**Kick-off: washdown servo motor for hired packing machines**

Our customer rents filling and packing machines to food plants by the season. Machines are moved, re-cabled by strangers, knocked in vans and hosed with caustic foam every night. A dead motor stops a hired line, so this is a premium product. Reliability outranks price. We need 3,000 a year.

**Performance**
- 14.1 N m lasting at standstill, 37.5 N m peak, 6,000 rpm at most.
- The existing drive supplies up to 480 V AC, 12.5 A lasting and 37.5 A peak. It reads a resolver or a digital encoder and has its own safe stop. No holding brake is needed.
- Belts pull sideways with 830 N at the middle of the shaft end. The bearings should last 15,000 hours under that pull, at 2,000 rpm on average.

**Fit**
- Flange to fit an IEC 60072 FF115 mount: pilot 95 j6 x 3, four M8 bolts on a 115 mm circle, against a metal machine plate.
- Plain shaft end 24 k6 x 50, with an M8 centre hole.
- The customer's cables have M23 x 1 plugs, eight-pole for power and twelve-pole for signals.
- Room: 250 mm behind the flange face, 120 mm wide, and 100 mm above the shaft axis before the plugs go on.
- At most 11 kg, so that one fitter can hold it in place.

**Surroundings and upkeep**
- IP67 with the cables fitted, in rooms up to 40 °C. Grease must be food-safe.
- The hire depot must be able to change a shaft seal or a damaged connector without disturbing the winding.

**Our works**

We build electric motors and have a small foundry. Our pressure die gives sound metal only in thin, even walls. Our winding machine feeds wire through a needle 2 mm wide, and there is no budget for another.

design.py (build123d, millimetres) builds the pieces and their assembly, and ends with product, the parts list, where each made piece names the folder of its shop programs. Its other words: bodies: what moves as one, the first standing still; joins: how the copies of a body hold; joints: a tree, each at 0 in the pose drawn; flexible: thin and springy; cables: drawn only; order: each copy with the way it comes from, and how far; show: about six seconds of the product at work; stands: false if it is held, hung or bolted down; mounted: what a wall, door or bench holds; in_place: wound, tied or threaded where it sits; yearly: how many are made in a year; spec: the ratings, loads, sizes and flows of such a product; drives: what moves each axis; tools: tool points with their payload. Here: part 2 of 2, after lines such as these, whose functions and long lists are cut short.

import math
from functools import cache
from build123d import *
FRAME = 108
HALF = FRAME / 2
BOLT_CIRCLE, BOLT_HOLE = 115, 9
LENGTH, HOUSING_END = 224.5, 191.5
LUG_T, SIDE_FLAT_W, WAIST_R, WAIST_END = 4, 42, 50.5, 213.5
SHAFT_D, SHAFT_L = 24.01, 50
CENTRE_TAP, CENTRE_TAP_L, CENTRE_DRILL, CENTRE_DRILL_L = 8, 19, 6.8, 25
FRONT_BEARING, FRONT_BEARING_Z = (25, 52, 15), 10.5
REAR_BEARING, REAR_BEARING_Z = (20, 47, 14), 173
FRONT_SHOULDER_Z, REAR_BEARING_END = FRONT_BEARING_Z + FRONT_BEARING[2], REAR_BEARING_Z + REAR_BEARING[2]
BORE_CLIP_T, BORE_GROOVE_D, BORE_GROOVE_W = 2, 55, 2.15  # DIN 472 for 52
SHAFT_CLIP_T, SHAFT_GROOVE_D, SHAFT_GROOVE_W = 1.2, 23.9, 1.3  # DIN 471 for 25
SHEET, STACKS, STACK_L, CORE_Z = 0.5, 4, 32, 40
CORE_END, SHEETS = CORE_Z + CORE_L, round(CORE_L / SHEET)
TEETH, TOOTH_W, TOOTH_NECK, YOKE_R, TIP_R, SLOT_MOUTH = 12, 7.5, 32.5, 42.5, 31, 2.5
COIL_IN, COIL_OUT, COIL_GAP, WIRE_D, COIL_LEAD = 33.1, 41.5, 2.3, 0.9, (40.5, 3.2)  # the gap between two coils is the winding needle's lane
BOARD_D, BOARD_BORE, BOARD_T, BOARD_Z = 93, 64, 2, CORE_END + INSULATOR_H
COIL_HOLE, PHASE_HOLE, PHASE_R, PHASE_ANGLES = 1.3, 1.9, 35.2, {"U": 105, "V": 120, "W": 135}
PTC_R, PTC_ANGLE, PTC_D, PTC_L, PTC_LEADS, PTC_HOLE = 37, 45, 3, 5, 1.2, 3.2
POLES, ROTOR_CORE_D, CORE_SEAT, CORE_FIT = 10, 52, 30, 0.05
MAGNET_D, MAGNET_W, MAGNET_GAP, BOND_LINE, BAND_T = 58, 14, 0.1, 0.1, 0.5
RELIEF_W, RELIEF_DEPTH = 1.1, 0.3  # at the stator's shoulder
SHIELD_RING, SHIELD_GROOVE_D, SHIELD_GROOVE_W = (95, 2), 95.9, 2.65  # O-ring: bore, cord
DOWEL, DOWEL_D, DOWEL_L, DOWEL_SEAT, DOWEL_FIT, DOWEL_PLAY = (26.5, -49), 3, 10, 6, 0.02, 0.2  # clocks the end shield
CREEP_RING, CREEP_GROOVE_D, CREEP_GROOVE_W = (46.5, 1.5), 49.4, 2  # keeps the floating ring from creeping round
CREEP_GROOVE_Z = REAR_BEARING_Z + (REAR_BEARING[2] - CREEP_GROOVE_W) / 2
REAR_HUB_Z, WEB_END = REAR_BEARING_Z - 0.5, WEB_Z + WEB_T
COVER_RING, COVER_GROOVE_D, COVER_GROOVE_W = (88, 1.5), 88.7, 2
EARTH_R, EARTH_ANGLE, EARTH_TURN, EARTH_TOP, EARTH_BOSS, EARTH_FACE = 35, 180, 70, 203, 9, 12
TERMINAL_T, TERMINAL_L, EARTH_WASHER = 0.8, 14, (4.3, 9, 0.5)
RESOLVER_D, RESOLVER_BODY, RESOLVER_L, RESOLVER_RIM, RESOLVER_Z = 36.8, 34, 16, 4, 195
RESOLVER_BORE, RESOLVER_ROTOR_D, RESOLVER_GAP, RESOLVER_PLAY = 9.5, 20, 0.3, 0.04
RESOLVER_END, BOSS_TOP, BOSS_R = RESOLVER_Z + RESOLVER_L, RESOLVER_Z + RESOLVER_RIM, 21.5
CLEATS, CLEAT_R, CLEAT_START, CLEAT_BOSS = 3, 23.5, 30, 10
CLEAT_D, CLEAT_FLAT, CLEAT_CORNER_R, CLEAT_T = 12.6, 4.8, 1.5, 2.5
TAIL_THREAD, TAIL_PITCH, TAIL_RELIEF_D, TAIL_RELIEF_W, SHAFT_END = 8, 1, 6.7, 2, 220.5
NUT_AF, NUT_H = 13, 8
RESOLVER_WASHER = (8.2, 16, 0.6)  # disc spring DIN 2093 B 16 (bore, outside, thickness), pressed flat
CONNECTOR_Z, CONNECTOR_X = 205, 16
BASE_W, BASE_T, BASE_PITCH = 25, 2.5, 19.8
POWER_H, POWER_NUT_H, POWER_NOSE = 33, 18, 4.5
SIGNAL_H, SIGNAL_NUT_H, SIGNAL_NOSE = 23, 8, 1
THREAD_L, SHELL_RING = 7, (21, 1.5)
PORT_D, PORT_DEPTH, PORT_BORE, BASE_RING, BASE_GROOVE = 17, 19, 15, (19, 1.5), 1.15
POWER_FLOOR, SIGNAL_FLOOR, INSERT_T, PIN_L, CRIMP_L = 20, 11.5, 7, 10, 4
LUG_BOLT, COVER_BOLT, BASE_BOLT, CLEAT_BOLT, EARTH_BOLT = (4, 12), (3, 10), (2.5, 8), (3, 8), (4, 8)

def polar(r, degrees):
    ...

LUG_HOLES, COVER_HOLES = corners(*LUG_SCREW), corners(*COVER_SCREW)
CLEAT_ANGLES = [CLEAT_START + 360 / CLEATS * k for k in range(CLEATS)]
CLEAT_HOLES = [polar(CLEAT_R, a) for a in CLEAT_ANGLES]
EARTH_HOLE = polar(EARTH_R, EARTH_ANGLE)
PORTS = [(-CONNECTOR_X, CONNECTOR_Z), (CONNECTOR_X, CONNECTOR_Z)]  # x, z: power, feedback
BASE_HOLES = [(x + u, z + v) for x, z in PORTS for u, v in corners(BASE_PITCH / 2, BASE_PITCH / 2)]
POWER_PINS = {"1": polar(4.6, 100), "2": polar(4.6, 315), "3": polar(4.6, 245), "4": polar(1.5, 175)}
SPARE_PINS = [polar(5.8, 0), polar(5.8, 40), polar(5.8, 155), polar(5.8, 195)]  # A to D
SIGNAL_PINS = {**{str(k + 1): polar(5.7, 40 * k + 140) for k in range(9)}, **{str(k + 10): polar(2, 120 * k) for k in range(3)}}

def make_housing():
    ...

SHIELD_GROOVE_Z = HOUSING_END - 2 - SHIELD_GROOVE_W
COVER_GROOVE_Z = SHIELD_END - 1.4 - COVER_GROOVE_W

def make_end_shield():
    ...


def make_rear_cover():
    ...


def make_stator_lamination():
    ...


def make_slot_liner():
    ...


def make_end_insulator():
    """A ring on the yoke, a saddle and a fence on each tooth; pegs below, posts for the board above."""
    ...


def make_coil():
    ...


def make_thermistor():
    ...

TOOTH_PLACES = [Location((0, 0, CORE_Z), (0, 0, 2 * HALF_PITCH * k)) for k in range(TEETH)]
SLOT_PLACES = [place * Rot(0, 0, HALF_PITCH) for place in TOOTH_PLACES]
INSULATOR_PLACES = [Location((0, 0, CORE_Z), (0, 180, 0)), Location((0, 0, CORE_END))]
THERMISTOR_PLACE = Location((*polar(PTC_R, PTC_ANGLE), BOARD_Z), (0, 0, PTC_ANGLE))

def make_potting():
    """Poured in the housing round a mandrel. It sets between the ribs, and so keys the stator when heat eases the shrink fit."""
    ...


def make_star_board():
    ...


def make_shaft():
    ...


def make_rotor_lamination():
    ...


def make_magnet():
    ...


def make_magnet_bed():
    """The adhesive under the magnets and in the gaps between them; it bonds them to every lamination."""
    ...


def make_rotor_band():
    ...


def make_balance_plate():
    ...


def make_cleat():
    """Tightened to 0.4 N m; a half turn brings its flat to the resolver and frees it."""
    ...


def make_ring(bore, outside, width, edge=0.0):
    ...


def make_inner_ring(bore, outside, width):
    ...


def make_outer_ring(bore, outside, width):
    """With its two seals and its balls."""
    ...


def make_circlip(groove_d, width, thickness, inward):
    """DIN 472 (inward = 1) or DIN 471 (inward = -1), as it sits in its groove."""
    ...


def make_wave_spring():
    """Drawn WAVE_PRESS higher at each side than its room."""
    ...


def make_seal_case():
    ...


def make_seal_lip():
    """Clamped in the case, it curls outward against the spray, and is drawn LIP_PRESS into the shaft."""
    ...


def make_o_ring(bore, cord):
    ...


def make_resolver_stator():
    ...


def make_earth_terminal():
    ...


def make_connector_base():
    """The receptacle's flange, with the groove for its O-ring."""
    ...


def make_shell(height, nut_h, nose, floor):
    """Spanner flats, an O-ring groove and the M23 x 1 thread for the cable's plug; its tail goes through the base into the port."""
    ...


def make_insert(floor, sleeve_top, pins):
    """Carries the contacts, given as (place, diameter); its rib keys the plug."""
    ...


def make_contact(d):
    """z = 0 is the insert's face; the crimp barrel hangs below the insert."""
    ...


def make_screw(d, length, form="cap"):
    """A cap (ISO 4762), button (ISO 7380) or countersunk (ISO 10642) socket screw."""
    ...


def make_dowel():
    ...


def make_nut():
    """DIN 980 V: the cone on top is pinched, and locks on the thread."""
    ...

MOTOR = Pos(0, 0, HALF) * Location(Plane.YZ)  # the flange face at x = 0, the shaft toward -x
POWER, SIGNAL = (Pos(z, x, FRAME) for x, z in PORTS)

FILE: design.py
def at(z, x=0, y=0, turn=0):
    return MOTOR * Location((x, y, z), (0, 0, turn))


if __name__ == "__main__":
    stator_lamination, rotor_lamination, magnet, plate, cleat = make_stator_lamination(), make_rotor_lamination(), make_magnet(), make_balance_plate(), make_cleat()
    base, base_ring, shell_ring, power_pin, signal_pin = make_connector_base(), make_o_ring(*BASE_RING), make_o_ring(*SHELL_RING), make_contact(2), make_contact(1)
    lug_screw, cover_screw, base_screw, cleat_screw = make_screw(*LUG_BOLT, "button"), make_screw(*COVER_BOLT, "countersunk"), make_screw(*BASE_BOLT), make_screw(*CLEAT_BOLT)
    power_insert = make_insert(POWER_FLOOR, POWER_H, [*[(p, 2) for p in POWER_PINS.values()], *[(p, 1) for p in SPARE_PINS]])
    signal_insert = make_insert(SIGNAL_FLOOR, 0, [(p, 1) for p in SIGNAL_PINS.values()])
    assembly = Compound(children=[
        MOTOR * make_housing(),  # Housing-1
        MOTOR * make_end_shield(),  # End shield-1
        MOTOR * make_rear_cover(),  # Rear cover-1
        at(HOUSING_END - DOWEL_SEAT, *DOWEL) * make_dowel(),  # Dowel-1
        *[at(CORE_Z + SHEET * k) * stator_lamination for k in range(SHEETS)],  # Stator lamination
        *[MOTOR * place * make_slot_liner() for place in SLOT_PLACES],  # Slot liner
        *[MOTOR * place * make_end_insulator() for place in INSULATOR_PLACES],  # End insulator
        *[MOTOR * place * make_coil() for place in TOOTH_PLACES],  # Coil
        MOTOR * THERMISTOR_PLACE * make_thermistor(),  # Thermistor-1
        MOTOR * make_potting(),  # Potting-1
        at(BOARD_Z) * make_star_board(),  # Star board-1
        MOTOR * make_shaft(),  # Shaft-1
        *[at(CORE_Z + SHEET * k) * rotor_lamination for k in range(SHEETS)],  # Rotor lamination
        *[at(CORE_Z + STACK_L * row + MAGNET_GAP / 2, turn=360 / POLES * k) * magnet for row in range(STACKS) for k in range(POLES)],  # Magnet
        at(CORE_Z) * make_magnet_bed(),  # Magnet bed-1
        at(CORE_Z) * make_rotor_band(),  # Rotor band-1
        at(CORE_Z) * Rot(0, 180, 0) * plate,  # Balance plate-1
        at(CORE_END) * plate,  # Balance plate-2
        at(FRONT_BEARING_Z) * make_inner_ring(*FRONT_BEARING),  # Front bearing inner ring-1
        at(FRONT_BEARING_Z) * make_outer_ring(*FRONT_BEARING),  # Front bearing outer ring-1
        at(REAR_BEARING_Z) * make_inner_ring(*REAR_BEARING),  # Rear bearing inner ring-1
        at(REAR_BEARING_Z) * make_outer_ring(*REAR_BEARING),  # Rear bearing outer ring-1
        at(FRONT_BEARING_Z - BORE_CLIP_T) * make_circlip(BORE_GROOVE_D, 4.7, BORE_CLIP_T, 1),  # Bore circlip-1
        at(FRONT_BEARING_Z - SHAFT_CLIP_T) * make_circlip(SHAFT_GROOVE_D, 3, SHAFT_CLIP_T, -1),  # Shaft circlip-1
        at(REAR_BEARING_END) * make_wave_spring(),  # Wave spring-1
        at(0) * make_seal_case(),  # Shaft seal case-1
        at(0) * make_seal_lip(),  # Shaft seal lip-1
        at(SHIELD_GROOVE_Z + SHIELD_GROOVE_W / 2) * make_o_ring(*SHIELD_RING),  # Shield O-ring-1
        at(COVER_GROOVE_Z + COVER_GROOVE_W / 2) * make_o_ring(*COVER_RING),  # Cover O-ring-1
        at(CREEP_GROOVE_Z + CREEP_GROOVE_W / 2) * make_o_ring(*CREEP_RING),  # Bearing O-ring-1
        at(RESOLVER_Z) * make_resolver_stator(),  # Resolver stator-1
        at(RESOLVER_Z) * make_ring(RESOLVER_BORE, RESOLVER_ROTOR_D, RESOLVER_L, 0.3),  # Resolver rotor-1
        at(RESOLVER_END) * make_ring(*RESOLVER_WASHER),  # Resolver washer-1
        at(RESOLVER_END + RESOLVER_WASHER[2]) * make_nut(),  # Resolver nut-1
        *[at(BOSS_TOP, *polar(CLEAT_R, a), a) * cleat for a in CLEAT_ANGLES],  # Cleat
        *[at(BOSS_TOP + CLEAT_T, x, y) * cleat_screw for x, y in CLEAT_HOLES],  # Cleat screw
        at(EARTH_TOP, *EARTH_HOLE, EARTH_TURN) * make_earth_terminal(),  # Earth terminal-1
        at(EARTH_TOP + TERMINAL_T, *EARTH_HOLE) * make_ring(*EARTH_WASHER),  # Earth washer-1
        at(EARTH_TOP + TERMINAL_T + EARTH_WASHER[2], *EARTH_HOLE) * make_screw(*EARTH_BOLT),  # Earth screw-1
        *[at(HOUSING_END + LUG_T, x, y) * lug_screw for x, y in LUG_HOLES],  # Shield screw
        *[at(LENGTH, x, y) * cover_screw for x, y in COVER_HOLES],  # Cover screw
        POWER * base,  # Power base-1
        POWER * make_shell(POWER_H, POWER_NUT_H, POWER_NOSE, POWER_FLOOR),  # Power shell-1
        POWER * power_insert,  # Power insert-1
        *[POWER * Pos(x, y, POWER_FLOOR) * power_pin for x, y in POWER_PINS.values()],  # Power contact
        *[POWER * Pos(x, y, POWER_FLOOR) * signal_pin for x, y in SPARE_PINS],  # Spare contact
        SIGNAL * base,  # Feedback base-1
        SIGNAL * make_shell(SIGNAL_H, SIGNAL_NUT_H, SIGNAL_NOSE, SIGNAL_FLOOR),  # Feedback shell-1
        SIGNAL * signal_insert,  # Feedback insert-1
        *[SIGNAL * Pos(x, y, SIGNAL_FLOOR) * signal_pin for x, y in SIGNAL_PINS.values()],  # Feedback contact
        *[place * Pos(0, 0, BASE_GROOVE / 2) * base_ring for place in (POWER, SIGNAL)],  # Base O-ring
        *[place * Pos(0, 0, z + 1.6) * shell_ring for place, z in ((POWER, POWER_NUT_H), (SIGNAL, SIGNAL_NUT_H))],  # Plug O-ring
        *[Pos(z, x, FRAME + BASE_T) * base_screw for x, z in BASE_HOLES],  # Connector screw
    ])


# ---------------------------------------------------------------- product
BACK, FRONT, UP = [1, 0, 0], [-1, 0, 0], [0, 0, 1]
WHITE, STAINLESS = "#eef0ef paint", "stainless steel"
MAGNETS = STACKS * POLES
POWER_UNIT = "M23 power receptacle, straight, stainless, 8 pins, 630 V 30 A, IP67"
SIGNAL_UNIT = "M23 signal receptacle, straight, stainless, 12 pins, 160 V 7 A, IP67"
SEAL_UNIT = "shaft seal 25 x 52 x 7, PTFE lip in an FKM-covered steel case, food grade"
RESOLVER_UNIT = "frameless resolver, size 15, 2 poles, 7 V 10 kHz, ratio 0.5"


def world(x, y, z):
    return [z, x, y + HALF]


def copies(name, count):
    return [f"{name}-{k + 1}" for k in range(count)]


def put(names, way, travel):
    return {"put": [names] if isinstance(names, str) else names, "from": way, "travel": travel}


def screw(standard, size, finish=STAINLESS):
    return {"bought": f"{standard} M{size[0]}x{size[1]}", "material": "stainless steel 316", "finish": finish}


def o_ring(size):
    return {"bought": f"ORING {size[0]}x{size[1]}", "material": "rubber FKM", "finish": "black rubber"}


def lead(d, colour, way, port, pin, floor):
    """A lead along way, given as (point, direction), and up through the port to its contact."""
    x, z = port[0] + pin[1], port[1] + pin[0]
    rise = [(world(x, HALF - 9, z), UP), (world(x, HALF + floor - INSERT_T - CRIMP_L, z), UP)]
    return {"d": d, "finish": f"{colour} plastic", "through": [["frame", point, direction] for point, direction in (*way, *rise)]}


def through_window(place, z):
    return [(world(*place, z), BACK), (world(*place, WEB_END), BACK)]


def from_resolver(pin):
    x = CONNECTOR_X / 2 + 0.6 * pin[1]
    return [(world(x, math.sqrt((RESOLVER_BODY / 2) ** 2 - x**2), CONNECTOR_Z + 0.85 * pin[0]), UP)]


EARTH_WAY = polar(1, EARTH_TURN)
STATOR_SHEETS, ROTOR_SHEETS = copies("Stator lamination", SHEETS), copies("Rotor lamination", SHEETS)
POWER_PARTS = ["Power base-1", "Power shell-1", "Power insert-1", *copies("Power contact", len(POWER_PINS)), *copies("Spare contact", len(SPARE_PINS))]
SIGNAL_PARTS = ["Feedback base-1", "Feedback shell-1", "Feedback insert-1", *copies("Feedback contact", len(SIGNAL_PINS))]

product = {
    "name": "Washdown servo motor",
    "yearly": 3000,
    "pieces": {
        # the three castings are plated all over with 0.025 of chemical nickel before the coat; their sizes are those after plating
        "Housing": {"folder": "housing", "material": "aluminium A356", "finish": WHITE},
        "End shield": {"folder": "end_shield", "material": "aluminium A356", "finish": WHITE},
        "Rear cover": {"folder": "rear_cover", "material": "aluminium A380", "finish": WHITE},
        # the strip of both laminations comes with its insulating varnish, and they lie dry inside the seals
        "Stator lamination": {"folder": "stator_lamination", "material": "electrical steel M400-50A", "finish": "steel"},
        "Slot liner": {"folder": "slot_liner", "material": "PPSU", "finish": "#efe6cc plastic"},
        "End insulator": {"folder": "end_insulator", "material": "PPS-GF40", "finish": "#a98a5c plastic"},
        "Coil": {"bought": "enamelled copper winding wire 0.9 mm, grade 2, 200 C, 42 turns", "material": "copper", "finish": "copper", "grams": 71},
        "Thermistor": {"bought": "PTC thermistor 155 C, DIN 44081", "finish": "blue plastic", "grams": 0.3},
        "Potting": {"bought": "filled epoxy potting resin, class F", "material": "epoxy", "finish": "#3a3632 plastic", "grams": 301},
        "Star board": {"folder": "star_board", "material": "FR4", "finish": "green plastic"},
        "Shaft": {"folder": "shaft", "material": "stainless steel 303", "finish": STAINLESS},
        "Rotor lamination": {"folder": "rotor_lamination", "material": "electrical steel M400-50A", "finish": "steel"},
        "Magnet": {"bought": "NdFeB arc magnet N42UH, 14 x 2.9 x 31.9, nickel plated", "finish": "nickel", "grams": 9.8},
        "Magnet bed": {"bought": "epoxy resin adhesive for magnets, 180 C", "material": "epoxy", "finish": "#8a8578 plastic", "grams": 8.3},
        "Rotor band": {"bought": "resin-impregnated glass banding tape, class H", "finish": "#d9c9a0 plastic", "grams": 21.7},
        "Balance plate": {"folder": "balance_plate", "material": "brass C360", "finish": "brass"},
        # both bearings are 2RS C3 with food-safe grease; balls and seals are drawn as part of the outer ring
        "Front bearing inner ring": {"bought": "BEARING 6205", "finish": "steel", "grams": 38},
        "Front bearing outer ring": {"bought": "BEARING 6205", "finish": "steel", "grams": 90},
        "Rear bearing inner ring": {"bought": "BEARING 6204", "finish": "steel", "grams": 30},
        "Rear bearing outer ring": {"bought": "BEARING 6204", "finish": "steel", "grams": 76},
        "Bore circlip": {"bought": "circlip DIN 472 52 x 2", "material": "spring steel", "finish": "blackened steel", "flexible": True},
        "Shaft circlip": {"bought": "circlip DIN 471 25 x 1.2", "material": "spring steel", "finish": "blackened steel", "flexible": True},
        "Wave spring": {"bought": "wave spring washer 46 x 39 x 0.5, four waves, free height 4, 150 N at 3", "material": "spring steel", "finish": "blackened steel", "flexible": True},
        "Shaft seal case": {"bought": SEAL_UNIT, "material": "rubber FKM", "finish": "black rubber", "grams": 16},
        "Shaft seal lip": {"bought": SEAL_UNIT, "material": "PTFE", "finish": "black plastic", "grams": 2, "flexible": True},
        "Shield O-ring": o_ring(SHIELD_RING),
        "Cover O-ring": o_ring(COVER_RING),
        "Bearing O-ring": o_ring(CREEP_RING),
        "Base O-ring": o_ring(BASE_RING),
        "Plug O-ring": o_ring(SHELL_RING),
        "Dowel": {"bought": f"ISO2338 {DOWEL_D}x{DOWEL_L}", "material": "stainless steel 303", "finish": STAINLESS},
        "Resolver stator": {"bought": RESOLVER_UNIT, "finish": "steel", "grams": 60},
        "Resolver rotor": {"bought": RESOLVER_UNIT, "finish": "steel", "grams": 27},
        # the stainless shaft outgrows the resolver's rotor when hot, and the spring keeps the clamp: rim toward the rotor, nut 1.5 N m over its prevailing torque
        "Resolver washer": {"bought": "disc spring washer DIN 2093 B 16, 16 x 8.2 x 0.6, free height 1.05, 500 N pressed flat", "material": "spring steel", "finish": "blackened steel"},
        "Resolver nut": {"bought": "self-locking all-metal nut DIN 980 V M8 x 1", "finish": "zinc steel", "grams": 5,
                         "threads": [{"male": False, "d": TAIL_THREAD, "pitch": TAIL_PITCH, "from": [0, 0, 0], "to": [0, 0, NUT_H]}]},
        "Cleat": {"folder": "cleat", "material": "stainless steel 304", "finish": STAINLESS},
        "Cleat screw": screw("ISO4762", CLEAT_BOLT),
        "Earth terminal": {"bought": "crimp ring terminal M4 for 1.5 mm2, DIN 46234", "material": "copper", "finish": "tin", "grams": 0.9},
        "Earth washer": {"bought": "DIN137 M4", "finish": STAINLESS},
        "Earth screw": screw("ISO4762", EARTH_BOLT),
        # the outside screws and the connectors' bases take the motor's coat
        # these screws and the cleats' are set with thread locker, which is not drawn
        "Shield screw": screw("ISO7380", LUG_BOLT, WHITE),
        "Cover screw": screw("ISO10642", COVER_BOLT, WHITE),
        "Connector screw": screw("ISO4762", BASE_BOLT, WHITE),
        "Power base": {"bought": POWER_UNIT, "material": "stainless steel 316", "finish": WHITE, "grams": 8},
        "Power shell": {"bought": POWER_UNIT, "material": "stainless steel 316", "finish": STAINLESS, "grams": 40},
        "Power insert": {"bought": POWER_UNIT, "material": "PBT-GF30 V0", "finish": "#6a1014 plastic", "grams": 4},
        "Power contact": {"bought": POWER_UNIT, "material": "brass C360", "finish": "gold", "grams": 0.7},
        "Spare contact": {"bought": POWER_UNIT, "material": "brass C360", "finish": "gold", "grams": 0.2},
        "Feedback base": {"bought": SIGNAL_UNIT, "material": "stainless steel 316", "finish": WHITE, "grams": 8},
        "Feedback shell": {"bought": SIGNAL_UNIT, "material": "stainless steel 316", "finish": STAINLESS, "grams": 23},
        "Feedback insert": {"bought": SIGNAL_UNIT, "material": "PBT-GF30 V0", "finish": "#d8cfa8 plastic", "grams": 3},
        "Feedback contact": {"bought": SIGNAL_UNIT, "material": "brass C360", "finish": "gold", "grams": 0.2},
    },
    "bodies": {
        "frame": ["Housing-1"],
        "rotor": ["Shaft-1", *ROTOR_SHEETS, *copies("Magnet", MAGNETS), "Magnet bed-1", "Rotor band-1", *copies("Balance plate", 2), "Front bearing inner ring-1", "Rear bearing inner ring-1",
                  "Shaft circlip-1", "Resolver rotor-1", "Resolver washer-1", "Resolver nut-1"],
    },
    "joins": [
        # six seams run along the stack, in its notches
        *[[a, b, "weld"] for a, b in zip(STATOR_SHEETS, STATOR_SHEETS[1:])],
        # a shrink fit: the stator drops into the housing at 140 C
        *[[sheet, "Housing-1", "press"] for sheet in STATOR_SHEETS[math.ceil(RELIEF_W / SHEET):]],
        # the resin is cast round these parts, and bonds to them as it cures
        *[[part, "Potting-1", "glue"] for part in (*copies("Slot liner", TEETH), *copies("End insulator", 2), *copies("Coil", TEETH), "Thermistor-1", "Housing-1")],
        *[[coil, "Star board-1", "solder"] for coil in copies("Coil", TEETH)],
        *[[part, "Shaft-1", "press"] for part in (*ROTOR_SHEETS, *copies("Balance plate", 2), "Front bearing inner ring-1", "Rear bearing inner ring-1")],
        *[[part, "Magnet bed-1", "glue"] for part in (*ROTOR_SHEETS, *copies("Magnet", MAGNETS))],
        *[["Rotor band-1", magnet, "glue"] for magnet in copies("Magnet", MAGNETS)],
        ["Shaft seal case-1", "Housing-1", "press"],
        # the O-ring is only squeezed between the two: it stops the ring from turning, and lets it slide under the wave spring
        *[["Bearing O-ring-1", part, "press"] for part in ("Rear bearing outer ring-1", "End shield-1")],
        # each receptacle is sold whole; its crimp contacts clip into the insert and come out with a tool
        *[[part, seat, "press"] for flange, shell, insert, *contacts in (POWER_PARTS, SIGNAL_PARTS)
          for part, seat in ((shell, flange), (insert, shell), *[(contact, insert) for contact in contacts])],
        ["Dowel-1", "Housing-1", "press"],
        ["Bore circlip-1", "Housing-1", "snap"],
        ["Shaft circlip-1", "Shaft-1", "snap"],
    ],
    "joints": [{"name": "shaft", "type": "hinge", "on": "frame", "moves": "rotor", "at": world(0, 0, FRONT_BEARING_Z + FRONT_BEARING[2] / 2), "axis": BACK}],
    # 1.166 N m per ampere with the magnets at 100 C: 12.5 A lasting, 37.5 A peak; 77.4 V per 1000 rpm, so 6000 rpm on 480 V
    # 14.1 is at stall, where 12.5 A leaves 14.45 after the seal's drag of 0.13; the lasting torque falls with speed
    "drives": [{"joint": "shaft", "by": ["Coil-1", "Magnet-1"], "rated": 14.1, "peak": 37.5, "speed": 36000, "brake": False}],
    "tools": [{"on": "Shaft-1", "at": world(0, 0, -SHAFT_L / 2), "payload_kg": 85}],
    # Rails, all from the servo drive in its cabinet, which also has the stop circuit (safe torque off):
    #   U, V, W, to 480 V AC, 12.5 A lasting, 37.5 A peak: power pins 1, 4, 3 - leads of 1.5 mm2 - star board - twelve coils
    #   earth: power pin 2 - ring terminal on the end shield; pins A to D are for a brake and stay free
    #   resolver excitation, 7 V 10 kHz 50 mA: feedback pins 9 and 5; sine 8 and 4, cosine 7 and 3, to the drive's resolver input
    #   thermistor, under 2.5 V: feedback pins 2 and 6, to the drive's trip input
    # Leads are PTFE-covered and cut 60 longer than drawn, so that a receptacle lifts off; the slack is tied against the shield's wall
    "cables": [
        *[lead(2.2, colour, through_window(polar(PHASE_R, PHASE_ANGLES[phase]), BOARD_Z + BOARD_T), PORTS[0], POWER_PINS[pin], POWER_FLOOR)
          for phase, pin, colour in (("U", "1", "blue"), ("V", "4", "brown"), ("W", "3", "#7a3fb0"))],
        lead(2.2, "#9ac21c", [(world(EARTH_HOLE[0] + TERMINAL_L * EARTH_WAY[0], EARTH_HOLE[1] + TERMINAL_L * EARTH_WAY[1], EARTH_TOP + 1.7), [0, *EARTH_WAY])], PORTS[0], POWER_PINS["2"], POWER_FLOOR),
        *[lead(WIRE_D, colour, from_resolver(SIGNAL_PINS[pin]), PORTS[1], SIGNAL_PINS[pin], SIGNAL_FLOOR)
          for pin, colour in (("9", "white"), ("5", "grey"), ("8", "yellow"), ("4", "blue"), ("7", "red"), ("3", "black"))],
        *[lead(WIRE_D, "orange", through_window(polar(PTC_R + side * PTC_LEADS / 2, PTC_ANGLE), BOARD_Z + BOARD_T + 1), PORTS[1], SIGNAL_PINS[pin], SIGNAL_FLOOR)
          for pin, side in (("2", 1), ("6", -1))],
    ],
    "order": [
        {"group": "stator", "steps": [
            {"put": STATOR_SHEETS[:1]},
            *[put(sheet, BACK, 5) for sheet in STATOR_SHEETS[1:]],
            put(copies("Slot liner", TEETH), BACK, 134),
            put("End insulator-1", FRONT, 10),
            put("End insulator-2", BACK, 10),
            {"put": copies("Coil", TEETH), "in_place": "wound"},
            put("Thermistor-1", BACK, 10),
        ]},
        {"group": "rotor", "steps": [
            {"put": ["Shaft-1"]},
            *[put(part, BACK, 184) for part in ("Balance plate-1", *ROTOR_SHEETS, "Balance plate-2")],
            {"put": ["Magnet bed-1"], "in_place": "poured"},  # spread on the core
            *[put(magnet, [0, *polar(1, 360 / POLES * k)], 10) for k, magnet in enumerate(copies("Magnet", MAGNETS))],
            {"put": ["Rotor band-1"], "in_place": "wound"},
            put(["Rear bearing inner ring-1", "Rear bearing outer ring-1"], BACK, 50),
        ]},
        {"group": "shield", "steps": [{"put": ["End shield-1"]}, put("Shield O-ring-1", FRONT, 20), put("Wave spring-1", FRONT, 20), put("Bearing O-ring-1", FRONT, 20)]},
        {"group": "cover", "steps": [{"put": ["Rear cover-1"]}, put("Cover O-ring-1", FRONT, 10)]},
        {"put": ["Housing-1"]},
        put("@stator", BACK, 169),
        {"put": ["Potting-1"], "in_place": "poured"},
        put("Star board-1", BACK, 20),
        put("Dowel-1", BACK, 15),
        put(["Front bearing inner ring-1", "Front bearing outer ring-1"], FRONT, 35),
        put("Bore circlip-1", FRONT, 20),
        # a sleeve through the seal's bore backs the inner ring and the ram bears on the shaft, so the balls carry none of the pressing force
        put("@rotor", BACK, 244),
        put("Shaft circlip-1", FRONT, 65),
        put("@shield", BACK, 50),
        put(copies("Shield screw", 4), BACK, 45),
        put("Resolver rotor-1", BACK, 30),
        put("Resolver washer-1", BACK, 15),
        put("Resolver nut-1", BACK, 15),
        put("Resolver stator-1", BACK, 30),
        put(copies("Cleat", CLEATS), BACK, 25),
        put(copies("Cleat screw", CLEATS), BACK, 30),
        put("Earth terminal-1", BACK, 25),
        put("Earth washer-1", BACK, 25),
        put("Earth screw-1", BACK, 30),
        put(copies("Base O-ring", 2), UP, 10),
        put(POWER_PARTS, UP, 15),
        put(SIGNAL_PARTS, UP, 15),
        put(copies("Connector screw", len(BASE_HOLES)), UP, 45),
        put(copies("Plug O-ring", 2), UP, 20),
        put(["Shaft seal case-1", "Shaft seal lip-1"], FRONT, 60),
        put("@cover", BACK, 15),
        put(copies("Cover screw", 4), BACK, 15),
    ],
    "show": [*[{"move": {"shaft": 90 * k}, "seconds": 0.6} for k in (1, 2, 3)], {"move": {"shaft": 0}, "seconds": 1.2}, {"move": {"shaft": 1080}, "seconds": 3, "steady": True}],
    "stands": False,
    "mounted": ["Housing-1"],
    "spec": {
        "size": [SHAFT_L + LENGTH, FRAME, FRAME + POWER_H],
        "grams": 9500,
        "mates": [["Housing-1", f"PCD {BOLT_CIRCLE}"], ["Shaft-1", f"M{CENTRE_TAP}"]],
        "volts": 480,
        "ip": 67,
        "loads": [{"on": "Shaft-1", "newtons": 830, "way": [0, 0, -1], "at": world(0, 0, -SHAFT_L / 2)}, {"joint": "shaft", "newton_metres": 37.5}],
    },
}
